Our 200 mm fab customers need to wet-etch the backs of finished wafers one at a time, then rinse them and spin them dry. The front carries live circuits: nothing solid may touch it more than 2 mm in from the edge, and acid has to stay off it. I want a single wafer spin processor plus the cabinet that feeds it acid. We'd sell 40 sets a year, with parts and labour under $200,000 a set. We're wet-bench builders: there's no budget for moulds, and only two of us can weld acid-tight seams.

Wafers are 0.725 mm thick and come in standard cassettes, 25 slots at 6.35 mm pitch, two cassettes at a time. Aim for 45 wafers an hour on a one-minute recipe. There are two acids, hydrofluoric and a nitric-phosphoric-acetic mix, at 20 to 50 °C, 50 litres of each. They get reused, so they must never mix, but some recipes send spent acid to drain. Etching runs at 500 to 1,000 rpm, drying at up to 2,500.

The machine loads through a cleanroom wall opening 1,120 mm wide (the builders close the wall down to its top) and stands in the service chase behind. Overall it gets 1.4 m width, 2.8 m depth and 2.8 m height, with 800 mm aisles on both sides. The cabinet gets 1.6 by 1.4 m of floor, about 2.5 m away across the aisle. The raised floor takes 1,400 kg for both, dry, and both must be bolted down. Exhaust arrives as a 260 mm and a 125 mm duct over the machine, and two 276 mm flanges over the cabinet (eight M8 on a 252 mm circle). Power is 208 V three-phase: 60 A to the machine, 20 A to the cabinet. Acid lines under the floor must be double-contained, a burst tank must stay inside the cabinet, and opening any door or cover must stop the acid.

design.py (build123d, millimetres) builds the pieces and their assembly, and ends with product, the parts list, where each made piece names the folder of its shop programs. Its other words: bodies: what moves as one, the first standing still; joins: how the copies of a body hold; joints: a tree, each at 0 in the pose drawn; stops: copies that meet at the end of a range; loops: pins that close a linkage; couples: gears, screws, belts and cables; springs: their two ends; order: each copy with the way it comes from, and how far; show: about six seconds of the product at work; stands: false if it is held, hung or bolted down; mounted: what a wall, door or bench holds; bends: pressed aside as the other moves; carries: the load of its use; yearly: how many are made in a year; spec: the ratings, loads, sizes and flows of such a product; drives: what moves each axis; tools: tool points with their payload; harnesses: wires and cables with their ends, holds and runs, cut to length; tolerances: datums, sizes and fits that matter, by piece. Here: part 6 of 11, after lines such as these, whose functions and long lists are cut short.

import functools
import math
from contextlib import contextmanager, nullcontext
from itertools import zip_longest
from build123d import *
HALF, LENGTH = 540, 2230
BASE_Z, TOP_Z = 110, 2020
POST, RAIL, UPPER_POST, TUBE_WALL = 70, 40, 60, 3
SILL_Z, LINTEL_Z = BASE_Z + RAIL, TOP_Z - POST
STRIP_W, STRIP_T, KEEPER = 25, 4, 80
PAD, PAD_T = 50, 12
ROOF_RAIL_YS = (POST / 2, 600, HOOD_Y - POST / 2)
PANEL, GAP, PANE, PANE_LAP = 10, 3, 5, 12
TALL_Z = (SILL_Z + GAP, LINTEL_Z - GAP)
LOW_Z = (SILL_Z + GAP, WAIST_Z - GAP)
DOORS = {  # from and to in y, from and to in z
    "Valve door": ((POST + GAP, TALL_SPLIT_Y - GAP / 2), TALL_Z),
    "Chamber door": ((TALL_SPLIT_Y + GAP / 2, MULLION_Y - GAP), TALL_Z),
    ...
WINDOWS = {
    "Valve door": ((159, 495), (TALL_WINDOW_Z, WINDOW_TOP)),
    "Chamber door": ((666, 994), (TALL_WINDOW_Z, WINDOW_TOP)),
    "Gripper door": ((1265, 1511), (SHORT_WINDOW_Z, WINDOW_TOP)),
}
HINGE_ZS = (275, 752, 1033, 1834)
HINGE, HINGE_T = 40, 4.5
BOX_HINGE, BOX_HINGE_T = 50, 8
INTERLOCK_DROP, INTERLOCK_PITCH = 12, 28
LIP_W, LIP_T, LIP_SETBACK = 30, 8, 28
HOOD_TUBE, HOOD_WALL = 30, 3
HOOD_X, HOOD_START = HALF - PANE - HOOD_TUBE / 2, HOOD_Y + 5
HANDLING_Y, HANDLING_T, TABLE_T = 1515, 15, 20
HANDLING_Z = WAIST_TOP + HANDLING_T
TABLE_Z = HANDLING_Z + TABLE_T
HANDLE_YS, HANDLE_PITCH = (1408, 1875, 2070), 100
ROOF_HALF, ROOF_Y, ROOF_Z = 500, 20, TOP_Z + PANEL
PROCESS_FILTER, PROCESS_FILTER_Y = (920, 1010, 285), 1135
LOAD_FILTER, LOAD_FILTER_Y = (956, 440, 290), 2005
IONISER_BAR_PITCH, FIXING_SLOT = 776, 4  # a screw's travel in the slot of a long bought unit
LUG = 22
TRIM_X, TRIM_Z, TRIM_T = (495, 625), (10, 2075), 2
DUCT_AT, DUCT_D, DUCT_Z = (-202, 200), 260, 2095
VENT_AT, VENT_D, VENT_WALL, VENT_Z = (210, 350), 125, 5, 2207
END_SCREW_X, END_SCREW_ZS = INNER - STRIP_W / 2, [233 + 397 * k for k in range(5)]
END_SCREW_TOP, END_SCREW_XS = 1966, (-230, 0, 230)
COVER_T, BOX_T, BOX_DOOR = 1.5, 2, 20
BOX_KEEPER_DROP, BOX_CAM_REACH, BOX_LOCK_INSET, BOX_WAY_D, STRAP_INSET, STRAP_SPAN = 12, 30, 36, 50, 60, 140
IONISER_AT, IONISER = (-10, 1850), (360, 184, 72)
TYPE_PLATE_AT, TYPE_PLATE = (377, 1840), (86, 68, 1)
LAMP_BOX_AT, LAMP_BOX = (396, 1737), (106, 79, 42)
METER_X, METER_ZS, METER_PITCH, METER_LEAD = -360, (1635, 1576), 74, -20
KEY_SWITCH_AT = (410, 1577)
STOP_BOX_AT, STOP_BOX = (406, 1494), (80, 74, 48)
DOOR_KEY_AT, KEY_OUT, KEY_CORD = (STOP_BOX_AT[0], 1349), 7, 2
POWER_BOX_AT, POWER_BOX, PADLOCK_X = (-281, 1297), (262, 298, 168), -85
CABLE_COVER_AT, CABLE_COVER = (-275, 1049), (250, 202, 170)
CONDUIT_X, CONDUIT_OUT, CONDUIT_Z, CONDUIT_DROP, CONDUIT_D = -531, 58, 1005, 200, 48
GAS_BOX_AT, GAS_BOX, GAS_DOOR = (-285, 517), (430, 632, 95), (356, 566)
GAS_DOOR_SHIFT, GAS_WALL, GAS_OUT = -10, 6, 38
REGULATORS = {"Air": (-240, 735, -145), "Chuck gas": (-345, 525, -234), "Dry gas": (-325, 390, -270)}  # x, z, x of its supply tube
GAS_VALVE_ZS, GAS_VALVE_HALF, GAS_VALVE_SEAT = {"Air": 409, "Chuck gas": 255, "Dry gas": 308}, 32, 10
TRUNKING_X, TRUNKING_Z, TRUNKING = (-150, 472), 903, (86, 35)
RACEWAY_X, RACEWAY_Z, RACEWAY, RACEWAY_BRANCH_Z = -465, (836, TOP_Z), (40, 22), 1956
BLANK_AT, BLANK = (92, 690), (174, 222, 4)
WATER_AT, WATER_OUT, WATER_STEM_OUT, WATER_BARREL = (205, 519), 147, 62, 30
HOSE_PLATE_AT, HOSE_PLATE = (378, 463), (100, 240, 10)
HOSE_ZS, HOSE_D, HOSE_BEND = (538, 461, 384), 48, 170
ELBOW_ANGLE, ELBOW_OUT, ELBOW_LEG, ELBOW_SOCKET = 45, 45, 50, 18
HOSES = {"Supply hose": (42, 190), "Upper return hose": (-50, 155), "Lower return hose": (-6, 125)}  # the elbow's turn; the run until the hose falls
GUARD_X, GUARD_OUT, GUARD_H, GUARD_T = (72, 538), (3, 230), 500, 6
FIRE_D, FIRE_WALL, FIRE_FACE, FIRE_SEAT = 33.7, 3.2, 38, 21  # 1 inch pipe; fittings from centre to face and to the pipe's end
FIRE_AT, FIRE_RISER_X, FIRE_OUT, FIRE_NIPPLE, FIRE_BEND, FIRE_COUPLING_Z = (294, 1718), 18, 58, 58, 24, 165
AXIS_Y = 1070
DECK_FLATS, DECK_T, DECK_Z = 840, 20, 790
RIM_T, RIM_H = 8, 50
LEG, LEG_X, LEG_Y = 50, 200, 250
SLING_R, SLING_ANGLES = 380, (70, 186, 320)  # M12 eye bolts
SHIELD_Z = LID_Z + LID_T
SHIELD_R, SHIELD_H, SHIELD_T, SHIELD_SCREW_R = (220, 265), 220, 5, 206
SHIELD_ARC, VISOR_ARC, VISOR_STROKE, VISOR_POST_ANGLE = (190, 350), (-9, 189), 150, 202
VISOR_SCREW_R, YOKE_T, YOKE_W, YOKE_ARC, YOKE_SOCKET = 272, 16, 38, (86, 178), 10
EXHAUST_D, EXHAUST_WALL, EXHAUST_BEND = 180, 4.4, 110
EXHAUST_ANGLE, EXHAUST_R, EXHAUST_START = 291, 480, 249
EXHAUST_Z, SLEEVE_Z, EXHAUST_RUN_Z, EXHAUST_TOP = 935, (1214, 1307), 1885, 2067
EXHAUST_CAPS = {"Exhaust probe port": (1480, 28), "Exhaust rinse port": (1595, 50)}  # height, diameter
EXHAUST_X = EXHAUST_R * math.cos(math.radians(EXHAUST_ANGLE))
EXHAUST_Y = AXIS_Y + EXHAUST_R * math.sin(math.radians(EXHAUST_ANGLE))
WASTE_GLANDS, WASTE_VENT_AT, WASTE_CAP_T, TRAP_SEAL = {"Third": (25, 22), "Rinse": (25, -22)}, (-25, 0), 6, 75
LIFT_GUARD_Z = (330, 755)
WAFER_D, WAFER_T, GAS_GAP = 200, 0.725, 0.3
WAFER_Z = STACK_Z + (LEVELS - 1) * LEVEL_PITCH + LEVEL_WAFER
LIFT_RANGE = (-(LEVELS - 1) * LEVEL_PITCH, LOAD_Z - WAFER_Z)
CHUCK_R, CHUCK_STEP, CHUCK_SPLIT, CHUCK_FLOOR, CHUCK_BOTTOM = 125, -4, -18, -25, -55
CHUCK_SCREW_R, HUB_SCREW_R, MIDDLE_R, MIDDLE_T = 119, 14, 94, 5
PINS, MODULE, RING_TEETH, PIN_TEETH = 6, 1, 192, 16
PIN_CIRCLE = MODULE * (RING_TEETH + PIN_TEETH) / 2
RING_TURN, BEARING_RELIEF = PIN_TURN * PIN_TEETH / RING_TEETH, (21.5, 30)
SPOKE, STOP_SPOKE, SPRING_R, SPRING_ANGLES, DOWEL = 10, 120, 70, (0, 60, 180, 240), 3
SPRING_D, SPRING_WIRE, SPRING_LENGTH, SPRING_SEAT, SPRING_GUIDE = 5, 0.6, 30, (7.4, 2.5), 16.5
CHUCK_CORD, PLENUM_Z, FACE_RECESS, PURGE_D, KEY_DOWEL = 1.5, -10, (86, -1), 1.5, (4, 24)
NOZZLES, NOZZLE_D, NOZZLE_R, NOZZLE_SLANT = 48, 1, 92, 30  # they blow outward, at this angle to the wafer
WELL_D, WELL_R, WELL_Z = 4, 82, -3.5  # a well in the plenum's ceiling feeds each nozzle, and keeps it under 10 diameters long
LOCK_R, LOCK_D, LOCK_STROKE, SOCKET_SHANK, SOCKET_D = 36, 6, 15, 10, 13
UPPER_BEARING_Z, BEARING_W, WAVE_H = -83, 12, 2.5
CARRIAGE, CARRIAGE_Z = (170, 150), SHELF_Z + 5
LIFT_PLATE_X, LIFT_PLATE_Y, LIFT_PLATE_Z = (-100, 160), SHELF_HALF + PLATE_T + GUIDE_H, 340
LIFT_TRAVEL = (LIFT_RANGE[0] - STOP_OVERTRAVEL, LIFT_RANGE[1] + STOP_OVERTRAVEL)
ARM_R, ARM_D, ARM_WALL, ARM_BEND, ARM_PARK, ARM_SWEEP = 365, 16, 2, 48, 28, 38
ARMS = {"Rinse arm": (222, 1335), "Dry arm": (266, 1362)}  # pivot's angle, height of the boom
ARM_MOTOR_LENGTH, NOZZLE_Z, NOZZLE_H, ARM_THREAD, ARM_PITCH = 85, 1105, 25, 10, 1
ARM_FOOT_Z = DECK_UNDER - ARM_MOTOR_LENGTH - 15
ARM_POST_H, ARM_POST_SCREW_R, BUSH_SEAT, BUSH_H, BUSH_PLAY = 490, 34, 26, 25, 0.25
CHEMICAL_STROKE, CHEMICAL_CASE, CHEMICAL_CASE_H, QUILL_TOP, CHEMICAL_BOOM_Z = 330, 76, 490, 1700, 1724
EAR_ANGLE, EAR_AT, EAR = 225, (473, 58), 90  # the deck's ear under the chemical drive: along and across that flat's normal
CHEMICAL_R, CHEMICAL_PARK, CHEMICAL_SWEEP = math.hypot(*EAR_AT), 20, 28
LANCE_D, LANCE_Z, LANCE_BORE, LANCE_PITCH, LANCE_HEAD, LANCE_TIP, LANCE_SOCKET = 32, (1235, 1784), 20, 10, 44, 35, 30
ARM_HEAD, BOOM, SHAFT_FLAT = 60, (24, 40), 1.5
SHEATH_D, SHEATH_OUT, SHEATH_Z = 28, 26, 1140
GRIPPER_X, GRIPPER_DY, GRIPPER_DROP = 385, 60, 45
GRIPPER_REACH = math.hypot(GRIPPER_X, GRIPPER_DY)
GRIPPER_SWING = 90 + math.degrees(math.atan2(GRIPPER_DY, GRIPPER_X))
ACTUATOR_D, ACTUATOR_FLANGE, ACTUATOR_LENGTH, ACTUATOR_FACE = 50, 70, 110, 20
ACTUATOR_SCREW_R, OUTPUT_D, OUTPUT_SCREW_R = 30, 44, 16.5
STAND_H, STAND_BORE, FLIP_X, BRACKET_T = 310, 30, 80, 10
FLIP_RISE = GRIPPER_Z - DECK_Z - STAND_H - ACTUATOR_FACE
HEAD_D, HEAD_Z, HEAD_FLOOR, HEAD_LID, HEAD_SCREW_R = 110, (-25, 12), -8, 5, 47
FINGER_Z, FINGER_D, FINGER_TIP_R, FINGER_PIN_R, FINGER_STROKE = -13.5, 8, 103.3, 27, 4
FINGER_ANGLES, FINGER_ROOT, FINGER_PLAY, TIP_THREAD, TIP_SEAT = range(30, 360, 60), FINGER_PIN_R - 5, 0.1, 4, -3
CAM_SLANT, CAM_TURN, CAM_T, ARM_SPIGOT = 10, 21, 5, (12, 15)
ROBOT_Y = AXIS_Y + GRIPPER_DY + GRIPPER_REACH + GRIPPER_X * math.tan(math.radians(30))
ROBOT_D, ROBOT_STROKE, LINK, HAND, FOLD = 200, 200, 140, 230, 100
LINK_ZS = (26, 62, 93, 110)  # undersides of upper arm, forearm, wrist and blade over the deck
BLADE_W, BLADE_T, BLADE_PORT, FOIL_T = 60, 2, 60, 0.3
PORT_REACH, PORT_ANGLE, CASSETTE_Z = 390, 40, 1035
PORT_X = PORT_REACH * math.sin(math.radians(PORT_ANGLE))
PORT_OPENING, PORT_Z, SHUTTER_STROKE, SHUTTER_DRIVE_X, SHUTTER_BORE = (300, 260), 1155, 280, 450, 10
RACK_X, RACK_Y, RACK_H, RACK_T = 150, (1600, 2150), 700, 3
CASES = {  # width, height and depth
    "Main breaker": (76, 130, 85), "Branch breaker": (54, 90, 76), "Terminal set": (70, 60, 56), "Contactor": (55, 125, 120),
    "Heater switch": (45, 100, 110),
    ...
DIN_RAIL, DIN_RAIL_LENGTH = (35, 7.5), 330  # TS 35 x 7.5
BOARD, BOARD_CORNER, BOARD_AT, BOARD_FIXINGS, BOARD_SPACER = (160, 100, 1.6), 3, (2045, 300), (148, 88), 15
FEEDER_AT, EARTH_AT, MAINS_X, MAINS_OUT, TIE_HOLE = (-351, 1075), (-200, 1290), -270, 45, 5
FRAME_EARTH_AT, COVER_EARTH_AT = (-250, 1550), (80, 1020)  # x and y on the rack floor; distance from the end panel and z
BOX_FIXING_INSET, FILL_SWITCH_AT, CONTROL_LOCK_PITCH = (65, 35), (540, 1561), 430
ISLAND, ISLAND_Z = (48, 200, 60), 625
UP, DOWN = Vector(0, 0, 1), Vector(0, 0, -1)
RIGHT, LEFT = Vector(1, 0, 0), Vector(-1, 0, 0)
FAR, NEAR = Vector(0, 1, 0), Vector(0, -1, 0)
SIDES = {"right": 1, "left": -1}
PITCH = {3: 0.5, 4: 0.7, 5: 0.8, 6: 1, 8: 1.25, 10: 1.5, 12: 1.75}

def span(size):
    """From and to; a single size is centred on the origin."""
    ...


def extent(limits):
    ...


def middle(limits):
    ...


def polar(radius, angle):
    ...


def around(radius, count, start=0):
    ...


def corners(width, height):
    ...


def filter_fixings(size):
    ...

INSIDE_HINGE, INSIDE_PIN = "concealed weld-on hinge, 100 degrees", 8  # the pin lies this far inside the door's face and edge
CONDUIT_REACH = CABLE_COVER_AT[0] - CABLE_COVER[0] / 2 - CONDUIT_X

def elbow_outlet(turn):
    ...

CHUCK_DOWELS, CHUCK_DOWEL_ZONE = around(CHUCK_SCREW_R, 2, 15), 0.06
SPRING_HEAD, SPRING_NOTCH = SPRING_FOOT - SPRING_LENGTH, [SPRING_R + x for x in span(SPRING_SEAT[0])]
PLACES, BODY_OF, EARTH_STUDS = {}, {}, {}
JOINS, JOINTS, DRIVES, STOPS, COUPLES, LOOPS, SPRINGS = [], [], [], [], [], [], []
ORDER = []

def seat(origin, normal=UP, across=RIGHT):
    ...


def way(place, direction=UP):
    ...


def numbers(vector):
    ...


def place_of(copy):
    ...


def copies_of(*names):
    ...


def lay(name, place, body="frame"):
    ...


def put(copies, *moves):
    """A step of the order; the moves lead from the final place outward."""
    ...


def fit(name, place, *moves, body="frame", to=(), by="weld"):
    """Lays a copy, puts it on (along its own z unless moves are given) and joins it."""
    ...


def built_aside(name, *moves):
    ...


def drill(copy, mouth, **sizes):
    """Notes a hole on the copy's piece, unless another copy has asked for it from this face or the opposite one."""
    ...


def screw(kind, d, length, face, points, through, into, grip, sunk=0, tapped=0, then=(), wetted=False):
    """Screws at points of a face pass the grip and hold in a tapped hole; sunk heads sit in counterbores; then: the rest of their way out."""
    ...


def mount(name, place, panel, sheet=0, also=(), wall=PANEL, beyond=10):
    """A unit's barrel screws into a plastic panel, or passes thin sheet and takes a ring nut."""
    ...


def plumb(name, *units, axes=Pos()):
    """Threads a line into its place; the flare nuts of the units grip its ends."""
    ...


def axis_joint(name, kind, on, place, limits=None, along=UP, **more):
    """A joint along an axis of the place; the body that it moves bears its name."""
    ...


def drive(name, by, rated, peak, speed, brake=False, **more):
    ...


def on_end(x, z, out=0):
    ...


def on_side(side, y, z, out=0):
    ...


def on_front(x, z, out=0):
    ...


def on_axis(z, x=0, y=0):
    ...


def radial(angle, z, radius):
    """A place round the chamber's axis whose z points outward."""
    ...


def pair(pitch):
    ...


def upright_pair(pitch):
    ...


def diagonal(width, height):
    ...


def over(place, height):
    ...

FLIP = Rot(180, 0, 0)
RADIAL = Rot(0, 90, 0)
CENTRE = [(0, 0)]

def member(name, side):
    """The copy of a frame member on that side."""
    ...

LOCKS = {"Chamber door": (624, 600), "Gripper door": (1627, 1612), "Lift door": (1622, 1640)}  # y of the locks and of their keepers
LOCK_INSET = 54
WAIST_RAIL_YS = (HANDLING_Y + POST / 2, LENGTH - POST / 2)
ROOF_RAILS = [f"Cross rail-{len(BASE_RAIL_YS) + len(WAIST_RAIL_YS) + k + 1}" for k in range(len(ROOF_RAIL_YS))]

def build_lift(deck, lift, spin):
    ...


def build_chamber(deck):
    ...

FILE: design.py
def build_chuck(spin):
    """Springs shut the pins; they open when the locking rod holds the ring gear and the spin motor turns on."""
    wafer = on_axis(WAFER_Z)
    base = fit("Chuck base", wafer, UP * 200, body=spin)
    screw("Cap", 4, 30, over(wafer, CHUCK_SPLIT), around(HUB_SCREW_R, 3, 60), [base], "Spindle shaft-1", CHUCK_SPLIT - CHUCK_BOTTOM, 11.5)
    grip = axis_joint("chuck pins", "hinge", spin, over(wafer, CHUCK_FLOOR), (0, RING_TURN), DOWN)
    rings = [lay(f"Gear bearing {which} ring", over(wafer, CHUCK_FLOOR), body) for which, body in (("inner", spin), ("outer", grip))]
    put(rings, UP * 200)
    JOINS.append([rings[0], base, "press"])
    with built_aside("ring gear", UP * 200):
        gear = fit("Ring gear", wafer, body=grip, to=[rings[1]], by="press")
        for point in around(LOCK_R, 2):
            fit("Locking socket", wafer * Pos(point), DOWN * 30, body=grip, to=[gear], by="press")
    for angle in SPRING_ANGLES:
        eye = over(wafer, (CHUCK_FLOOR + CHUCK_SPLIT) / 2) * Rot(0, 0, angle) * seat((SPRING_R, SPRING_HEAD, 0), FAR)
        spring = fit("Closing spring", eye, UP * 200, body=spin)
        SPRINGS.append({"copy": spring, "from": [spin, numbers(eye.position)], "to": [grip, numbers(over(eye, SPRING_LENGTH).position)]})
    for k in range(PINS):
        place = wafer * Rot(0, 0, 360 * k / PINS) * Pos(PIN_CIRCLE, 0)
        body = axis_joint(f"pin {k + 1}", "hinge", spin, over(place, CHUCK_SPLIT))
        COUPLES.append({"follows": body, "drive": grip, "ratio": RING_TEETH / PIN_TEETH,
                        "between": [fit("Pin shaft", place, UP * 200, body=body), gear]})
    with built_aside("middle disc", UP * 200):
        disc = fit("Chuck middle disc", over(wafer, CHUCK_SPLIT), body=spin)
        for point in around(middle(BEARING_RELIEF), 2, 90):  # nitrogen purges the gear room, and leaves by the locking slot
            drill(disc, over(wafer, CHUCK_SPLIT + MIDDLE_T) * Pos(point), d=PURGE_D, depth=MIDDLE_T)
        fit("Plenum seal", over(wafer, CHUCK_SPLIT + MIDDLE_T / 2), UP * 10, body=spin)
    dowels = [over(wafer, CHUCK_SPLIT) * Pos(point) for point in CHUCK_DOWELS]
    for dowel in dowels:
        drill(base, dowel, d=KEY_DOWEL[0], depth=14)
        fit("Locating dowel", over(dowel, -14), UP * 200, body=spin, to=[base], by="press")
    with built_aside("chuck top", UP * 200):
        top = fit("Chuck top", wafer, body=spin)
        for point in around(PIN_CIRCLE, PINS):
            fit("Pin seal", over(wafer, CHUCK_SPLIT) * Pos(point), DOWN * 20, body=spin, to=[top], by="press")
    for dowel in dowels:
        drill(top, dowel * FLIP, d=KEY_DOWEL[0], depth=10.5, ream=True)
    outward, upward = polar(1, NOZZLE_SLANT)
    for k in range(NOZZLES):
        spoke = wafer * Rot(0, 0, 360 * (k + 0.5) / NOZZLES)
        jet = spoke * seat((NOZZLE_R, 0, -GAS_GAP), (outward, 0, upward), FAR)
        drill(top, spoke * Pos(WELL_R, 0, PLENUM_Z) * FLIP, d=WELL_D, depth=WELL_Z - PLENUM_Z)
        drill(top, over(jet, NOZZLE_D), d=NOZZLE_D, depth=round((NOZZLE_R - WELL_R - WELL_D / 2) / outward + 2 * NOZZLE_D, 1))
    edge = fit("Edge ring", wafer, UP * 200, body=spin)
    screw("Countersunk", 4, 30, over(wafer, 0.5), around(CHUCK_SCREW_R, PINS, 45), [edge, top], base, 0.5 - CHUCK_SPLIT, tapped=13, wetted=True)
    STOPS.append({"joint": grip, "at": RING_TURN, "between": [gear, base]})


def arm_post(place, deck):
    post = fit("Arm post", place, UP * 700)
    screw("Cap", 5, 20, over(place, 12), around(ARM_POST_SCREW_R, 2), [post], deck, 12)
    fit("Post bush", over(place, ARM_POST_H), to=[post], by="press")


def build_shield(deck, lid):
    flange = on_axis(SHIELD_Z + 8)
    screw("Countersunk", 4, 30, flange, [polar(SHIELD_SCREW_R, middle(SHIELD_ARC) + a) for a in (-70, 0, 70)],
          [fit("Splash shield", on_axis(SHIELD_Z))], lid, 8, wetted=True)
    foot = on_axis(DECK_Z, *polar(ARM_R, VISOR_POST_ANGLE))
    body = axis_joint("visor", "slide", "frame", foot, (0, VISOR_STROKE))
    cylinder = [lay("Visor cylinder", over(foot, -DECK_T)), lay("Visor rod", over(foot, -DECK_T), body)]
    put(cylinder, DOWN * 600)
    screw("Cap", 6, 30, foot, diagonal(32.5, 32.5), [deck], cylinder[0], DECK_T, 7)
    drive(body, cylinder, 400, 480, 150, brake=True)
    arm_post(foot, deck)
    visor, yoke = fit("Visor", on_axis(SHIELD_Z), body=body), fit("Visor yoke", on_axis(SHIELD_Z + SHIELD_H), body=body)
    top = on_axis(SHIELD_Z + SHIELD_H + YOKE_T)
    screw("Button", 4, 16, top, [polar(VISOR_SCREW_R, a) for a in (90, 132, 174)], [yoke], visor, YOKE_T, 8)
    screw("Hexagon", 8, 20, top, [polar(ARM_R, VISOR_POST_ANGLE)], [yoke], cylinder[1], YOKE_T - YOKE_SOCKET)
    wall = (YOKE_W - ARM_D) / 2
    screw("Set", 6, 12, radial(VISOR_POST_ANGLE, SHIELD_Z + SHIELD_H + 6, ARM_R + YOKE_W / 2), CENTRE, [], yoke, 0, wall + SHAFT_FLAT - 12, wall + 3)


def build_arms(deck):
    for name, (angle, _) in ARMS.items():
        foot = on_axis(DECK_Z, *polar(ARM_R, angle))
        pivot = over(foot, ARM_FOOT_Z - DECK_Z) * Rot(0, 0, angle + 180 - ARM_PARK)
        body = axis_joint(name.lower(), "hinge", "frame", over(foot, -DECK_T), (0, ARM_SWEEP))
        motor = [lay("Arm motor case", over(foot, -DECK_T)), lay("Arm motor shaft", over(foot, -DECK_T), body)]
        put(motor, DOWN * 100)
        screw("Cap", 5, 20, foot, diagonal(47, 47), [deck], motor[0], DECK_T, 9)
        drive(body, motor, 5, 10, 90)
        arm_post(foot, deck)
        with built_aside(body, UP * 700):
            arm = fit(name, pivot, body=body, to=motor[1:], by="clamp")
            fit("Nozzle", pivot * Pos(ARM_R, 0, NOZZLE_Z - ARM_FOOT_Z), DOWN * 30, body=body)
        fit("Nozzle", over(pivot, -NOZZLE_H), DOWN * 30, NEAR * 400, body=body)  # it holds the hose where this enters


def build_chemical_arm(deck):
    foot = on_axis(DECK_Z) * Rot(0, 0, EAR_ANGLE) * Pos(*EAR_AT)
    over_chuck = {"chemical arm": CHEMICAL_PARK, "chuck lift": LIFT_RANGE[0]}
    carrier = axis_joint("chemical arm lift", "slide", "frame", over(foot, CHEMICAL_CASE_H), (-CHEMICAL_STROKE, 0), after=over_chuck)
    pivot = over(foot, CHEMICAL_BOOM_Z - DECK_Z) * Rot(0, 0, math.degrees(math.atan2(EAR_AT[1], EAR_AT[0])) + 180 + CHEMICAL_PARK)
    body = axis_joint("chemical arm", "hinge", carrier, over(foot, QUILL_TOP - DECK_Z), (0, CHEMICAL_SWEEP), DOWN)
    motor = [lay("Chemical drive case", foot), lay("Chemical drive quill", foot, carrier), lay("Chemical drive shaft", pivot, body)]
    put(motor, UP * 600)
    screw("Cap", 6, 30, over(foot, -DECK_T) * FLIP, corners(56, 56), [deck], motor[0], DECK_T)
    drive(carrier, motor[:2], 200, 600, 200, brake=True)
    drive(body, motor[1:], 5, 10, 90)
    with built_aside(body, UP * 600):
        arm = fit("Chemical arm", pivot, body=body)
        fit("Lance", pivot * Pos(CHEMICAL_R, 0, LANCE_Z[0] - CHEMICAL_BOOM_Z), UP * 520, body=body)
    for x, flat in ((0, SHAFT_FLAT), (CHEMICAL_R, 0.05)):
        wall = (ARM_HEAD - LANCE_D) / 2
        screw("Set", 6, 12, pivot * seat((x, ARM_HEAD / 2, 0), FAR), CENTRE, [], arm, 0, wall + flat - 12, wall + 3)


def build_process_module():
    lift = axis_joint("chuck lift", "slide", "frame", on_axis(CARRIAGE_Z, 0, LIFT_PLATE_Y - 10), LIFT_TRAVEL)
    spin = axis_joint("spin", "hinge", lift, on_axis(WAFER_Z + UPPER_BEARING_Z))
    with built_aside("process module", UP * 2000):
        deck = fit("Process deck", on_axis(DECK_Z))
        rim = fit("Deck rim", on_axis(DECK_Z - DECK_T / 2) * Rot(0, 0, EAR_ANGLE))
        for k in range(4):
            edge = on_axis(DECK_Z - DECK_T / 2) * Rot(0, 0, 90 * k) * seat((DECK_FLATS / 2 + RIM_T + 0.1, 0, 0), RIGHT, FAR)
            screw("Countersunk", 5, 20, edge, CENTRE, [rim], deck, RIM_T + 0.1)
        for angle in SLING_ANGLES:
            drill(deck, on_axis(DECK_Z, *polar(SLING_R, angle)), d=12, depth=DECK_T, tap=12, pitch=PITCH[12])
        build_lift(deck, lift, spin)
        lid = build_chamber(deck)
        build_chuck(spin)
        build_shield(deck, lid)
        build_arms(deck)
        build_chemical_arm(deck)
        for side in SIDES.values():
            foot = on_axis(DECK_Z, side * GRIPPER_X, GRIPPER_DY)
            screw("Cap", 6, 30, over(foot, -DECK_T) * FLIP, around(ACTUATOR_SCREW_R, 3, 90), [deck], fit("Gripper stand", foot), DECK_T)
    for pad in copies_of("Deck pad"):
        screw("Hexagon", 10, 30, over(place_of(pad), PAD_T + DECK_T), CENTRE, [deck], pad, DECK_T, then=[UP * 25])
    case = "Chemical drive case-1"
    mount("Conduit holder", place_of(case) * seat((CHEMICAL_CASE / 2, 0, SHEATH_Z - DECK_Z), RIGHT, FAR), case, wall=9)
    face = on_end(0, middle(LIFT_GUARD_Z), LEG_Y + LEG / 2 - AXIS_Y)
    guard = fit("Lift guard", face, NEAR * 25, LEFT * 900)
    for x, leg in zip(span(2 * LEG_X), ("Deck leg-1", "Deck leg-3")):
        screw("Button", 5, 10, over(face, PANE), [(x, 0)], [guard], leg, PANE)
    hang("Valve island", seat((LEG_X + LEG / 2, AXIS_Y - LEG_Y, ISLAND_Z), RIGHT, FAR), ISLAND[1], "Deck leg-3")


def actuator(place, carrier, body):
    unit = [lay("Actuator case", place, carrier), lay("Actuator output", place, body)]
    put(unit, way(place) * 150)
    drive(body, unit, 5, 11, 180, brake=True)
    return unit


def build_gripper_head(label, head, flip):
    body = fit("Gripper body", head, body=flip)
    opener = axis_joint(f"{label} fingers", "hinge", flip, head, (0, CAM_TURN), DOWN)
    for k, angle in enumerate(FINGER_ANGLES):
        place = over(head, FINGER_Z) * Rot(0, 0, angle)
        finger = axis_joint(f"{label} finger {k + 1}", "slide", flip, place * Pos(HEAD_D / 2, 0), along=RIGHT)
        with built_aside(finger, way(place, RIGHT) * 60):
            stem = fit("Finger rod", place, body=finger)
            fit("Finger tip", place * Pos(FINGER_TIP_R, 0, TIP_SEAT), DOWN * 20, body=finger)
        fit("Long dowel", place * Pos(FINGER_PIN_R, 0, -3), body=finger, to=[stem], by="press")
        LOOPS.append({"between": [opener, finger], "type": "slot", "at": numbers((place * Pos(FINGER_PIN_R, 0, 10)).position), "axis": numbers(UP),
                      "along": numbers(way(place * Rot(0, 0, -CAM_SLANT), FAR))})
    top = over(head, HEAD_Z[1] + HEAD_LID)
    with built_aside(f"{label} gripper lid", UP * 50):
        lid = fit("Gripper lid", over(head, HEAD_Z[1]), body=flip)
        vane = [lay("Finger actuator case", top * FLIP, flip), lay("Finger actuator shaft", top * FLIP, opener)]
        put(vane, UP * 40)
        screw("Button", 3, 10, over(head, HEAD_Z[1]) * FLIP, pair(25), [lid], vane[0], HEAD_LID)
        cam = fit("Finger cam", head, DOWN * 30, body=opener)
        screw("Button", 3, 10, over(over(head, 2) * RADIAL, 12.5), CENTRE, [], cam, 5)  # its tip bears on the shaft
    drive(opener, vane, 0.3, 0.4, 90)
    return body, lid

def build_grippers():
    for (label, side), stand in zip(SIDES.items(), copies_of("Gripper stand")):
        top = over(place_of(stand), STAND_H) * Rot(0, 0, 90)
        swing = axis_joint(f"{label} gripper swing", "hinge", "frame", top, (0, round(GRIPPER_SWING, 2)), UP * side, after={"visor": VISOR_STROKE})
        case, output = actuator(top, "frame", swing)
        screw("Button", 4, 16, over(top, 8), around(ACTUATOR_SCREW_R, 3), [case], stand, 8)
        table = over(top, ACTUATOR_FACE)
        bracket = fit("Flip bracket", table, body=swing)
        screw("Button", 4, 16, over(table, BRACKET_T), around(OUTPUT_SCREW_R, 3), [bracket], output, BRACKET_T)
        nose = table * seat((FLIP_X, 0, FLIP_RISE), RIGHT, FAR)
        flip = axis_joint(f"{label} gripper flip", "hinge", swing, nose, (0, 180), UP * side)
        case, output = actuator(nose, swing, flip)
        cover = fit("Flip cover", over(nose, -BRACKET_T), NEAR * 105, UP * 1000, body=swing)
        screw("Cap", 4, 30, over(nose, 8), around(ACTUATOR_SCREW_R, 3), [case, bracket], cover, 8 + BRACKET_T)
        arm = fit("Gripper arm", over(nose, ACTUATOR_FACE), body=flip)
        screw("Button", 4, 16, over(nose, ACTUATOR_FACE + 6), around(OUTPUT_SCREW_R, 3), [arm], output, 6)
        head = table * Pos(GRIPPER_REACH, 0, FLIP_RISE)
        with built_aside(f"{label} gripper head", FAR * 20, DOWN * 5, RIGHT * side * 400):
            body, lid = build_gripper_head(label, head, flip)
        first, *others = around(HEAD_SCREW_R, 3, 180)
        key = head * Pos(first)  # head and arm are reamed together
        for copy, z, depth in ((lid, HEAD_Z[1] + HEAD_LID, HEAD_LID), (body, HEAD_Z[1], extent(HEAD_Z)), (arm, ARM_SPIGOT[0] / 2, ARM_SPIGOT[0])):
            drill(copy, over(key, z), d=KEY_DOWEL[0], depth=depth, ream=True)
        fit("Locating dowel", over(key, -KEY_DOWEL[1] / 2 + 2), body=flip, to=[body, arm], by="press")
        screw("Button", 4, 16, over(head, HEAD_Z[1] + HEAD_LID), others, [lid], body, HEAD_LID)


def build_exhaust():
    corner, outlet = Vector(EXHAUST_X, EXHAUST_Y, EXHAUST_RUN_Z), Vector(*DUCT_AT, EXHAUST_RUN_Z)
    run = (outlet - corner).normalized()
    bend = fit("Exhaust bend", Pos(EXHAUST_X, EXHAUST_Y, EXHAUST_Z) * Rot(0, 0, EXHAUST_ANGLE + 180), NEAR * 900, to=["Exhaust stub-1"])
    neck = fit("Exhaust neck", Pos(EXHAUST_X, EXHAUST_Y, EXHAUST_Z + EXHAUST_BEND), to=[bend])
    sleeve = fit("Exhaust sleeve", Pos(EXHAUST_X, EXHAUST_Y, SLEEVE_Z[0]), UP * 60, NEAR * 800, to=[neck], by="clamp")
    with built_aside("exhaust riser", UP * 55, NEAR * 800):
        riser = fit("Exhaust riser", Pos(EXHAUST_X, EXHAUST_Y, SLEEVE_Z[1]), to=[sleeve], by="clamp")
        drill(riser, seat((EXHAUST_X, EXHAUST_Y - EXHAUST_D / 2, METER_ZS[0]), NEAR), d=5, depth=EXHAUST_WALL + 1, tap=5, pitch=PITCH[5])
        for name, (z, d) in EXHAUST_CAPS.items():
            mouth = over(Pos(EXHAUST_X, EXHAUST_Y, z) * RADIAL, EXHAUST_D / 2)
            drill(riser, mouth, d=d, depth=12)
            fit(name, over(mouth, -10), to=[riser])
    bend = fit("Exhaust bend", seat(corner, DOWN, run), run * 250, UP * 400, to=[riser])
    pipe = fit("Exhaust run", seat(corner + run * EXHAUST_BEND, run, UP), run * 80, UP * 400, to=[bend])
    bend = fit("Exhaust bend", seat(outlet, UP, -run), UP * 400, to=[pipe])
    fit("Exhaust outlet", Pos(outlet + UP * EXHAUST_BEND), to=[bend])


RACK_UNITS = {  # side: piece, y and z
    1: [("Servo drive", 1700, 720), ("Servo drive", 1790, 720), ("Robot controller", 1980, 400), ("Vacuum valve", 1690, 290)],
    -1: [("Axis drive", 1710, 740), ("Machine controller", 1980, 740)],
}
RACK_RAILS = {  # y and z of the left rack's rails: their units from the near end on
    (1950, 520): ("Contactor", "Drive supply", "Control supply", "Safety relay"),
    (1780, 300): ("Terminal set", "Branch breaker", "Branch breaker", "Terminal set"),
}


def on_rack(side, y, z):
    return seat((side * RACK_X, y, z), RIGHT * side, FAR * side)


def hang(name, place, height, panel):
    screw("Button", 4, 10, over(place, 3), upright_pair(height + 16), [fit(name, place)], panel, 3)


def fill_rail(rail, names):
    """Units snap onto a mounting rail from its +x end, 10 apart."""
    place, x = place_of(rail), DIN_RAIL_LENGTH / 2
    for name in names:
        x -= CASES[name][0] + 10
        fit(name, place * Pos(x + CASES[name][0] / 2, 0), way(place) * 300, to=[rail], by="snap")


def earth_point(name, place, panel, *moves):
    EARTH_STUDS[name] = fit("Earth stud", place, *moves, body=BODY_OF[panel], to=[panel])


def fill_control_rack(rack):
    earth_point("Rack plate", on_rack(-1, 1615, 430), rack)
    for point, names in RACK_RAILS.items():
        fill_rail(fit("Mounting rail", on_rack(-1, *point), to=[rack]), names)
    place = on_rack(-1, *BOARD_AT)
    spacers = [mount("Board spacer", place * Pos(point), rack, wall=RACK_T) for point in corners(*BOARD_FIXINGS)]
    board = fit("Interlock board", over(place, BOARD_SPACER))
    for spacer in spacers:
        screw("Button", 3, 10, over(place_of(spacer), BOARD_SPACER + BOARD[2]), CENTRE, [board], spacer, BOARD[2])


def build_handling():
    for label, side in SIDES.items():
        with built_aside(f"{label} rack", RIGHT * side * 100, FAR * 800):
            rack = fit("Rack plate", seat((side * RACK_X, middle(RACK_Y), SILL_Z + RACK_T), RIGHT * side, FAR * side))
            for name, y, z in RACK_UNITS[side]:
                hang(name, on_rack(side, y, z), CASES[name][1], rack)
            if side < 0:
                fill_control_rack(rack)
        screw("Button", 5, 10, Pos(side * (RACK_X - 28), middle(RACK_Y), SILL_Z + 2 * RACK_T), upright_pair(460), [rack], "Rack floor-1", RACK_T)
    centre = Pos(0, ROBOT_Y, HANDLING_Z)
    deck = fit("Handling deck", centre, FAR * 800)
    for rail, y in zip(("Cross rail-7", "Cross rail-8"), WAIST_RAIL_YS):
        screw("Button", 6, 20, Pos(0, y, HANDLING_Z), pair(700), [deck], rail, HANDLING_T, 4)
    for x in span(800):  # for eye bolts
        drill(deck, centre * Pos(x, 100), d=12, depth=HANDLING_T, tap=12, pitch=PITCH[12])
    table = fit("Load table", centre, FAR * 800)
    parts = [lay("Robot base", centre), lay("Robot column", centre, axis_joint("robot lift", "slide", "frame", centre, (0, ROBOT_STROKE)))]
    drive("robot lift", parts, 300, 900, 300, brake=True)
    links = (("shoulder", "upper arm", 90 + FOLD, (-200, 140), 12), ("elbow", "forearm", -2 * FOLD, (0, 190), 6),
             ("wrist", "wrist", FOLD, (-100, 100), 3))
    place = centre
    for (name, link, angle, limits, torque), z in zip(links, LINK_ZS):
        wrist = place * Rot(0, 0, angle)
        body = axis_joint(f"robot {name}", "hinge", BODY_OF[parts[-1]], over(wrist, z), limits)
        parts.append(lay(f"Robot {link}", over(wrist, z), body))
        drive(body, parts[-2:], torque, 3 * torque, 270)
        place = wrist * Pos(LINK, 0)
    put(parts, UP * 460, FAR * 800)
    screw("Cap", 6, 30, over(centre, 12), around(ROBOT_D / 2 + 14, 3, 30), parts[:1], deck, 12)
    with built_aside("blade", UP * 100):
        blade = fit("Blade", over(wrist, LINK_ZS[-1]), body=body)
        fit("Blade foil", over(wrist, LINK_ZS[-1]), DOWN * 10, body=body, to=[blade], by="glue")
    screw("Button", 3, 10, over(wrist, LINK_ZS[-1] + BLADE_T) * Pos(BLADE_PORT, 0), corners(22, 40), [blade], parts[-1], BLADE_T)
    for side in SIDES.values():
        port = Pos(0, ROBOT_Y) * Rot(0, 0, 90 - side * PORT_ANGLE) * Pos(PORT_REACH, 0)
        riser = fit("Port riser", over(port, TABLE_Z))
        nest = fit("Cassette nest", over(port, CASSETTE_Z))
        screw("Cap", 8, 100, over(port, CASSETTE_Z), upright_pair(80), [nest, riser, table], deck, CASSETTE_Z - HANDLING_Z, 14)
        fit("Cassette", over(port, CASSETTE_Z), to=[nest], by="rests")


def build_hood():
    posts_y, top = (HOOD_START + HOOD_TUBE / 2, LENGTH - HOOD_TUBE / 2), TOP_Z - HOOD_TUBE / 2
    x = HOOD_X
    with built_aside("load hood", FAR * 600):
        for side in SIDES.values():
            sill = fit("Hood rail", seat((side * x, HOOD_START, TABLE_Z + HOOD_TUBE / 2), FAR))
            posts = [fit("Hood post", Pos(side * x, y, TABLE_Z + HOOD_TUBE), to=[sill]) for y in posts_y]
            rail = fit("Hood rail", seat((side * x, HOOD_START, top), FAR), UP * 50, to=posts)
            for y in HANDLE_YS[1:]:
                fit("Roof handle", seat((side * x, y, TOP_Z), UP, FAR), to=[rail])
        fit("Hood beam", seat((HOOD_TUBE / 2 - x, posts_y[1], top), RIGHT, FAR), UP * 50, to=copies_of("Hood rail")[1::2])
    for side in SIDES.values():
        screw("Button", 6, 60, Pos(side * x, middle(posts_y), TABLE_Z + HOOD_TUBE), upright_pair(360), [f"Hood rail-{2 - side}", "Load table-1"],
              "Handling deck-1", HOOD_TUBE + TABLE_T)
        pane = fit("Hood pane", seat((side * (HALF - PANE / 2) - PANE / 2, HOOD_START, TABLE_Z), RIGHT, FAR), RIGHT * side * 50)
        for post in copies_of("Hood post"):
            if (foot := place_of(post).position).X * side > 0:
                screw("Button", 5, 10, on_side(side, foot.Y, (TABLE_Z + TOP_Z) / 2), upright_pair(960) + CENTRE, [pane], post, PANE)


def hinge(place, body, fixed_to, door_copy, plastic=False):
    """A butt hinge whose pin lies over the place's y axis; the door lies on +x."""
    leaves, t, length, inset, pitch = (("Black hinge box leaf", "Black hinge door leaf"), BOX_HINGE_T, 16, 17, 30) if plastic else (
        ("Hinge frame leaf", "Hinge door leaf"), HINGE_T, 12, 13, 25)
    halves = [lay(leaves[0], place), lay(leaves[1], place, body)]
    put(halves, way(place) * 30)
    for half, hand, carrier in zip(halves, (-1, 1), (fixed_to, door_copy)):
        screw("Countersunk", 4, length, place * Pos(hand * inset, 0, t), upright_pair(pitch), [half], carrier, t)


HANGING = {  # the member that it hangs on, the end of it that is hinged, its opening, the door that must open first, y of its interlock
    "Valve door": ("Corner post", 0, 174, "Chamber door", 468),
    "Chamber door": ("Mullion", 1, 170, None, 711),
    "Gripper door": ("Mullion", 0, 170, None, 1541),
    "Rack door": ("Front leg", 1, 120, "Lift door", 1770),
    "Lift door": ("Mullion", 0, 170, None, 1550),
}


def build_door(label, side, name):
    carrier, hinged, opening, behind, interlock_y = HANGING[name]
    y, z = DOORS[name]
    body, toward = f"{label} {name.lower()}", -1 if hinged else 1
    hinges = [seat((side * HALF, y[hinged] - toward * GAP, height), RIGHT * side, FAR * toward) for height in HINGE_ZS if z[0] < height < z[1]]
    if side < 0 and z == TALL_Z:  # three hinges
        del hinges[1]
    first = f"{label} {(behind or name).lower()}"
    after = {f"{first} {which} lock": 90 for which in ("lower", "upper")} | ({first: 90} if behind else {})
    axis_joint(body, "hinge", "frame", over(hinges[0], HINGE_T), (0, opening), NEAR, after=after)
    cams = []
    with built_aside(body, RIGHT * side * 100):
        leaf = fit(name, seat((side * (HALF - PANEL / 2), middle(y), middle(z)), RIGHT, FAR), body=body)
        inward = LEFT * side * 40
        if name in WINDOWS:
            fit(f"{name} pane", on_side(side, *map(middle, WINDOWS[name]), -PANEL), inward, body=body, to=[leaf], by="glue")
        place = on_side(side, interlock_y, z[1] - INTERLOCK_DROP)
        screwed = name in WINDOWS and side > 0
        magnet = fit("Interlock magnet", over(place, -PANEL) * FLIP, body=body, to=[] if screwed else [leaf], by="glue")
        if screwed:
            screw("Button", 4, 16, place, pair(INTERLOCK_PITCH), [leaf], magnet, PANEL)
        if behind:
            fit(f"{name} lip", on_side(side, y[1 - hinged], middle(z), -PANEL - LIP_T), inward, body=body, to=[leaf], by="glue")
        else:
            for which, height, turn in (("lower", z[0] + LOCK_INSET, 180), ("upper", z[1] - LOCK_INSET, 0)):
                place = on_side(side, LOCKS[name][0], height) * Rot(0, 0, turn)
                lock = axis_joint(f"{body} {which} lock", "hinge", body, place, (0, 90), UP * side * toward * (-1 if turn else 1))
                cams.append(lay("Lock cam", place, lock))
                JOINTS[-1]["holds_by"] = [mount("Lock housing", place, leaf), cams[-1]]
        if side > 0 and name == "Lift door":
            fit("Door hatch", on_side(side, 1273, 312), body=body, to=[leaf], by="glue")
        if side > 0 and name == "Rack door":
            for port in (on_side(side, port_y, 775) for port_y in (1830, 2095)):
                screw("Button", 4, 16, over(port, 6) * Pos(0, 20), pair(44), [fit("Cable port cover", port, body=body)], leaf, 6)
    for place in hinges:
        hinge(place, body, member(carrier, side), leaf)
    for cam in cams:
        way_out = [FAR * 800] if z == LOW_Z else [FAR * 100, UP * 2200]
        put([cam], inward / 2, way(place_of(cam), NEAR) * 55, inward * 1.4, *way_out)


def build_doors():  # the left side mirrors the right
    for names in ((*WINDOWS, "Lift door"), ("Rack door",)):
        for side, name in ((side, name) for side in SIDES.values() for name in names):
            place = seat((side * (HALF - POST / 2), HANGING[name][-1], DOORS[name][1][1] + GAP), DOWN, FAR)
            mount("Door switch", place, member("Lintel" if name in WINDOWS else "Waist rail", side), wall=TUBE_WALL)
    for label, side in SIDES.items():
        for name in HANGING:
            build_door(label, side, name)


def emergency_stop(place, panel, sheet=0):
    fit("Stop guard", place)
    mount("Stop button", over(place, 2), panel, sheet and sheet + 2, wall=PANEL + 2)


def build_front():  # it faces the cleanroom
    with built_aside("front", FAR * 100):
        panel = fit("Front panel", on_front(0, 0))
        for label, side in SIDES.items():
            rail = seat((side * SHUTTER_DRIVE_X, LENGTH, PORT_Z + SHUTTER_STROKE / 2), NEAR, LEFT * side)
            shut = Pos(0, 0, -SHUTTER_STROKE / 2) * rail
            body = axis_joint(f"{label} shutter", "slide", "frame", Pos(over(shut, 15).position), (0, SHUTTER_STROKE))
            cylinder = [lay("Shutter cylinder", rail), lay("Shutter slider", shut, body)]
            blind = fit("Port shutter", shut * Pos(SHUTTER_DRIVE_X - PORT_X, 0, 2), body=body)
            put(cylinder, NEAR * 50)
            screw("Cap", 6, 30, over(rail, 28), upright_pair(SHUTTER_STROKE + 120), cylinder[:1], panel, 28, 7)
            screw("Button", 4, 16, shut * Pos(28, 0, 22), upright_pair(64), cylinder[1:], blind, 14, 4)
            drive(body, cylinder, 39, 47, 200)  # too little to hurt a hand
        screen = on_front(0, 1650)
        screw("Button", 4, 16, over(screen, -PANEL) * FLIP, corners(100, 100), [panel], fit("Touch screen", screen), PANEL)  # VESA 100
        emergency_stop(on_front(330, 1680), panel)
    for side in SIDES.values():
        trim = fit("Wall trim", seat((side * middle(TRIM_X), LENGTH + PANEL + TRIM_T * (side > 0), TRIM_Z[0]), NEAR * side, RIGHT * side), FAR * 50)
        for carrier, x, zs in ((member("Front leg", side), HALF - POST / 2, (200, 800)),
                               (f"Hood post-{3 - side}", HOOD_X, (1300, 1900))):
            screw("Cap", 5, 20, on_front(side * x, 0, TRIM_T), [(0, z) for z in zs], [trim, panel], carrier, PANEL + TRIM_T)


def build_roof():
    place = Pos(0, ROOF_RAIL_YS[-1], TOP_Z - RAIL) * FLIP
    fit("Ioniser bar", place, DOWN * 10, NEAR * 200, UP * 300)
    screw("Button", 4, 10, over(place, 3), pair(IONISER_BAR_PITCH), [], ROOF_RAILS[2], 3, then=[NEAR * 200, UP * 300])
    roof = fit("Roof", Pos(0, 0, TOP_Z))
    for rail, y in zip((*ROOF_RAILS[::2], "Hood beam-1"), (*ROOF_RAIL_YS[::2], LENGTH - HOOD_TUBE / 2)):
        screw("Countersunk", 5, 20, Pos(0, y, ROOF_Z), pair(800), [roof], rail, PANEL)
    for name, size, y in (("Process", PROCESS_FILTER, PROCESS_FILTER_Y), ("Load", LOAD_FILTER, LOAD_FILTER_Y)):
        place = Pos(0, y, ROOF_Z)
        fit(f"{name} filter module", place)
        screw("Button", 6, 12, over(place, 3), filter_fixings(size), [], roof, 3)
        screw("Button", 5, 10, over(place, COVER_T), diagonal(-size[0] - LUG, size[1] - 120), [fit(f"{name} filter housing", place, UP * 320)], roof,
              COVER_T)
    place = Pos(*DUCT_AT, ROOF_Z)
    screw("Cap", 5, 20, over(place, PANEL), around(EXHAUST_D / 2 + 18, 3, 90), [fit("Exhaust flange", place, to=["Exhaust outlet-1"])], roof,
          PANEL)
    reducer = fit("Duct reducer", Pos(*DUCT_AT, DUCT_Z), to=["Exhaust outlet-1"], by="clamp")
    fit("Process duct", Pos(*DUCT_AT, DUCT_Z), to=[reducer], by="clamp")
    place = Pos(*VENT_AT, ROOF_Z)
    collar = fit("Vent collar", place, to=[roof])
    band = fit("Vent band", Pos(*VENT_AT, VENT_Z - 22), to=[collar], by="clamp")
    fit("Vent duct", Pos(*VENT_AT, VENT_Z), to=[band], by="clamp")


@contextmanager
def steel_box(name, size, place, panel, locks, earth, ways, handle=None, spacer=0, legs=(), rails=(), switches=(), lowest_fixing=0):
    """A folded box on a plastic wall; once it is fitted out, its door is hung on concealed hinges opposite the locks, and shuts on a seal."""
    width, height, depth = size
    hand, face, body = math.copysign(1, locks[0][0]), depth + GAP + BOX_DOOR, f"{name.lower()} door"
    turn, out, along = Rot(0, 0, 90 - 90 * hand), way(place), way(place, RIGHT) * hand
    pins = [place * turn * Pos(INSIDE_PIN - width / 2, y, face - INSIDE_PIN) for y in span(height - 100)]
    locks = {f"{body} lock {k + 1}": point for k, point in enumerate(locks)}
    axis_joint(body, "hinge", "frame", pins[0], (0, 100), NEAR, after=dict.fromkeys(locks, 90))
    across = width - 2 * BOX_FIXING_INSET[0]
    rows = [(0, max(y, lowest_fixing - place.position.Z)) for y in span(height - 2 * BOX_FIXING_INSET[1])]
    backing = {x: fit("Box spacer", place * Pos(x, 0, -spacer), to=[panel]) if spacer else panel for x in span(across)}
    with built_aside(name.lower(), out * 300):
        box = fit(name, place)
        for leg in legs:
            fit(f"{name} leg", leg, DOWN * 50, to=[box])
        for rail in rails:
            fit("Mounting rail", rail, out * 300, to=[box])
        earth_point(name, earth, box)
        earth_point(f"{name} side", place * seat((hand * (BOX_T - width / 2), -STRAP_SPAN / 2, depth - STRAP_INSET), RIGHT * hand, FAR),
                    box, out * 100)
        for _, y in locks.values():
            fit("Lock keeper", place * Pos(hand * (width / 2 - BOX_T - STRIP_W / 2), y, depth - BOX_KEEPER_DROP) * Rot(0, 0, 90), to=[box])
        for pivot in pins:
            arm, lug = lay("Inside hinge arm", pivot), lay("Inside hinge lug", pivot, body)
            put([arm, lug], out * 100)
            JOINS.append([arm, box, "weld"])
        for hole in ways:
            fit("Grommet", hole, way(hole) * 20)
        fit(f"{name} seal", over(place, depth), to=[box], by="glue")
    for x, carrier in backing.items():
        screw("Button", 6, 20 if spacer else 12, place * Pos(x, 0, BOX_T), rows, [box], carrier, BOX_T)
    yield box
    with built_aside(body, along * -24, out * 100):
        cover = fit(f"{name} door", over(place, depth + GAP), body=body, to=copies_of("Inside hinge lug")[-2:])
        earth_point(f"{name} door", place * Pos(hand * (STRAP_INSET - width / 2), STRAP_SPAN / 2, face - BOX_T) * FLIP, cover)
        for lock, point in locks.items():
            rose = place * Pos(*point, face)
            axis_joint(lock, "hinge", body, rose, (0, 90))
            JOINTS[-1]["holds_by"] = [mount("Lock housing", rose, cover, BOX_T), fit("Box cam", rose * turn, out * -40, body=lock)]
            if handle:
                fit(handle, rose, body=lock, to=copies_of("Box cam")[-1:], by="press")
        for switch in switches:
            mount("Toggle switch", over(switch, face), cover, wall=BOX_T)


def gas_box(name, size, opening, shift, place, panel, fixings, valves, regulators, tubes=()):
    """A welded box with a shut-off valve and a regulator for each gas, behind a clear door."""
    width, height, depth = size
    pins = [place * Pos(shift + opening[0] / 2 + 0.5, y, depth) * Rot(0, 0, 180) for y in span(0.65 * opening[1])]
    body = axis_joint(f"{name.lower()} door", "hinge", "frame", over(pins[0], BOX_HINGE_T), (0, 112), NEAR)
    with built_aside(name.lower(), way(place) * 200):
        back = fit(f"{name} back", place)
        taps = [mount("Gas valve", place * Pos(*point, PANEL), back, beyond=80) for point in valves]
        for valve, point, gas in zip_longest(taps, regulators, tubes):
            foot = place * Pos(*point, PANEL)
            with built_aside(f"{gas.lower()} regulator", UP * 15, NEAR * 100) if gas else nullcontext():
                unit = fit("Regulator", foot)
                if gas:
                    fit(f"{gas} tube", over(foot, GAS_OUT - PANEL), RIGHT * 30, to=[unit, valve], by="crimp")
            screw("Button", 4, 10, foot * Pos(0, 32, 2), pair(60), [unit], back, 2)
        ends = [fit(f"{name} {which}", place * Pos(0, hand * (height - GAS_WALL) / 2) * Rot(90, 0, 0), UP * hand * 300, to=[back])
                for which, hand in (("top", 1), ("bottom", -1))]
        shell = fit(f"{name} shell", place, way(place) * 150, to=[back, *ends])
    screw("Button", 6, 20, over(place, PANEL), fixings, [back], panel, PANEL)
    cover = fit(f"{name} door", place * Pos(shift, 0, depth), body=body)
    for pivot in pins:
        hinge(pivot, body, shell, cover, plastic=True)
    JOINTS[-1]["holds_by"] = [copies_of(f"Black hinge {leaf} leaf")[-1] for leaf in ("box", "door")]


def screw_lugs(cover, size, place, panel, t, lug, rows):
    screw("Button", 5, 10, over(place, t), [(x, y) for x in span(size[0] + lug) for y in rows], [cover], panel, t)


def exhaust_meter(place, panel):
    screw("Button", 4, 16, over(place, 4), pair(METER_PITCH), [fit("Exhaust meter", place)], panel, 4)


def type_plate(name, size, place, panel):
    width, height, t = size
    screw("Button", 3, 10, over(place, t), corners(width - 8, height - 8), [fit(name, place, way(place) * 10, UP * 400)], panel, t)


def hose_port(name, turn, port, wall):
    with built_aside(name.lower(), way(port) * 400):
        elbow = fit("Hose elbow", port * Rot(0, 0, turn), to=[wall], by="glue")
        fit(name, over(port, ELBOW_OUT), way(port, elbow_outlet(turn)) * 40, to=[elbow], by="glue")


def pipe(name, start, along, axes=Pos()):
    """A threaded pipe that begins in the fitting whose centre is at the start."""
    return fit(name, axes * seat(Vector(start) + along * FIRE_SEAT, along, UP if along.Z == 0 else RIGHT))


def elbow(centre, onto, onward, axes=Pos(), name="Pipe elbow"):
    return fit(name, axes * seat(centre, onward, onto), way(axes, onto) * -40)

def build_service_end():
    panel = fit("End panel", on_end(0, 0))
    for side in SIDES.values():
        screw("Countersunk", 5, 20, on_end(side * END_SCREW_X, 0), [(0, z) for z in END_SCREW_ZS], [panel], member("Panel upright", side), PANEL)
    screw("Countersunk", 5, 20, on_end(0, END_SCREW_TOP), [(x, 0) for x in END_SCREW_XS], [panel], "Panel header-1", PANEL)
    place = on_end(*IONISER_AT)
    screw("Button", 4, 10, over(place, 2), diagonal((-110, 145), (-19, 78)), [fit("Ioniser controller", place)], panel, 2)
    screw_lugs(fit("Ioniser cover", place), IONISER, place, panel, COVER_T, LUG, span(125))
    type_plate("Type plate", TYPE_PLATE, on_end(*TYPE_PLATE_AT), panel)
    place = on_end(*LAMP_BOX_AT)
    box = fit("Lamp box", place)
    screw("Button", 4, 16, over(place, -PANEL) * FLIP, diagonal(88, 50), [panel], box, PANEL)
    mount("Amber annunciator", place * Pos(-4, 4, LAMP_BOX[2]), box)
    for z in METER_ZS:
        exhaust_meter(on_end(METER_X, z), panel)
    mount("Key switch", on_end(*KEY_SWITCH_AT), panel)
    place = on_end(*STOP_BOX_AT)
    with built_aside("stop box", NEAR * 100):
        box = fit("Stop box", place)
        emergency_stop(over(place, STOP_BOX[2]), box, COVER_T)
    screw_lugs(box, STOP_BOX, place, panel, COVER_T, LUG - 3, [0])
    fit("Raceway", on_end(RACEWAY_X, RACEWAY_Z[0]) * Rot(0, 0, 90), to=[panel], by="glue")
    place = on_end(*POWER_BOX_AT)
    ways = [Pos(x, -MAINS_OUT, POWER_BOX_AT[1] - POWER_BOX[1] / 2) * FLIP for x in (FEEDER_AT[0], MAINS_X)]
    with steel_box("Power box", POWER_BOX, place, panel, [(PADLOCK_X, 0)], on_end(*EARTH_AT, BOX_T), ways, "Padlock handle") as box:
        breaker = fit("Main breaker", on_end(FEEDER_AT[0], POWER_BOX_AT[1], BOX_T), NEAR * 40, RIGHT * 20, NEAR * 200)
        screw("Button", 4, 16, over(place_of(breaker), 3), upright_pair(146), [breaker, box], panel, 3 + BOX_T)
    place = on_end(*CABLE_COVER_AT)
    with built_aside("cable cover", NEAR * 300):
        box = fit("Cable cover", place)
        out, z = COVER_EARTH_AT
        earth_point("Cable cover", seat((CABLE_COVER_AT[0] + CABLE_COVER[0] / 2 - BOX_T, -out, z), LEFT, FAR), box, FAR * 120)
        inlet = mount("Conduit body", seat((CONDUIT_X + CONDUIT_REACH, -CONDUIT_OUT, CONDUIT_Z), LEFT, NEAR), box, BOX_T)
        fit("Flexible conduit", Pos(CONDUIT_X, -CONDUIT_OUT, CONDUIT_Z - CONDUIT_DROP + 25), DOWN * 40, to=[inlet], by="clamp")
    screw_lugs(box, CABLE_COVER, place, panel, BOX_T, LUG, span(160))
    gas_box("Gas box", GAS_BOX, GAS_DOOR, GAS_DOOR_SHIFT, on_end(*GAS_BOX_AT), panel, corners((-65, 100), GAS_DOOR[1] - 50)[1:],
            [(x - GAS_BOX_AT[0], GAS_VALVE_ZS[gas] - GAS_BOX_AT[1]) for gas, (_, _, x) in REGULATORS.items()],
            [(x - GAS_BOX_AT[0], z - GAS_BOX_AT[1]) for x, z, _ in REGULATORS.values()], REGULATORS)
    fit("Raceway branch", on_end(RACEWAY_X + RACEWAY[0] / 2, RACEWAY_BRANCH_Z), to=[panel], by="glue")
    place = on_end(TRUNKING_X[0], TRUNKING_Z)
    screw("Button", 4, 16, over(place, -PANEL) * FLIP, [(90, 9), (530, 9)], [panel], fit("Trunking", place), PANEL, then=[FAR * 65, UP * 1300])
    place = on_end(*BLANK_AT)
    screw("Hexagon", 8, 20, over(place, BLANK[2]), [polar(74, 22.5 + 45 * k) for k in (0, 2, 6)], [fit("Blanking plate", place)], panel, BLANK[2])
    stem = on_end(*WATER_AT, WATER_STEM_OUT)
    handle = lay("Water valve handle", stem, axis_joint("water valve", "hinge", "frame", stem, (0, 90), FAR))
    valve = mount("Water valve", on_end(*WATER_AT), panel, also=[handle])
    fit("Water tube", Pos(WATER_AT[0], -WATER_OUT), DOWN * 30, to=[valve], by="crimp")
    place = on_end(*HOSE_PLATE_AT)
    flange = fit("Hose plate", place)
    screw("Hexagon", 8, 20, over(place, HOSE_PLATE[2]), corners(72, 216), [flange], panel, HOSE_PLATE[2])
    for (name, (turn, _)), z in reversed(list(zip(HOSES.items(), HOSE_ZS))):
        hose_port(name, turn, on_end(HOSE_PLATE_AT[0], z, HOSE_PLATE[2]), flange)
    mount("Pipe bulkhead", on_end(*FIRE_AT), panel, beyond=36)
    entry, head = (FIRE_AT[0], -FIRE_OUT, FIRE_AT[1]), (FIRE_RISER_X, -FIRE_OUT, FIRE_AT[1])
    fit("Fire nipple", on_end(*FIRE_AT, FIRE_OUT - FIRE_SEAT - FIRE_NIPPLE))
    elbow(entry, FAR, LEFT)
    pipe("Fire branch", entry, LEFT)
    elbow(head, RIGHT, DOWN)
    riser = pipe("Fire riser", head, DOWN)
    fit("Pipe coupling", Pos(FIRE_RISER_X, -FIRE_OUT, FIRE_COUPLING_Z), DOWN * 200, to=[riser], by="clamp")
    place = on_end(*DOOR_KEY_AT, KEY_OUT)
    key, cord = fit("Door key", place), lay("Key cord", place)
    ORDER.append({"put": [cord], "in_place": "tied"})
    JOINS.extend([[cord, "Stop box-1", "tie"], [cord, key, "linked"]])
    fit("Hose guard", Pos(middle(GUARD_X), -GUARD_OUT[0]), NEAR * 300)


def plumb_process_unit():
    plumb("Water line", "Water valve-1", "Dispense valve-1")
    for name, meter in zip(("First", "Second"), copies_of("Flow meter")):
        plumb(f"{name} acid line", meter)
    for name, union in zip(("Second", "First", "Third", "Rinse"), copies_of("Return union", "Drain union")):
        plumb(f"{name} gutter line", union, *(copies_of("Waste hose") if name in WASTE_GLANDS else ()))
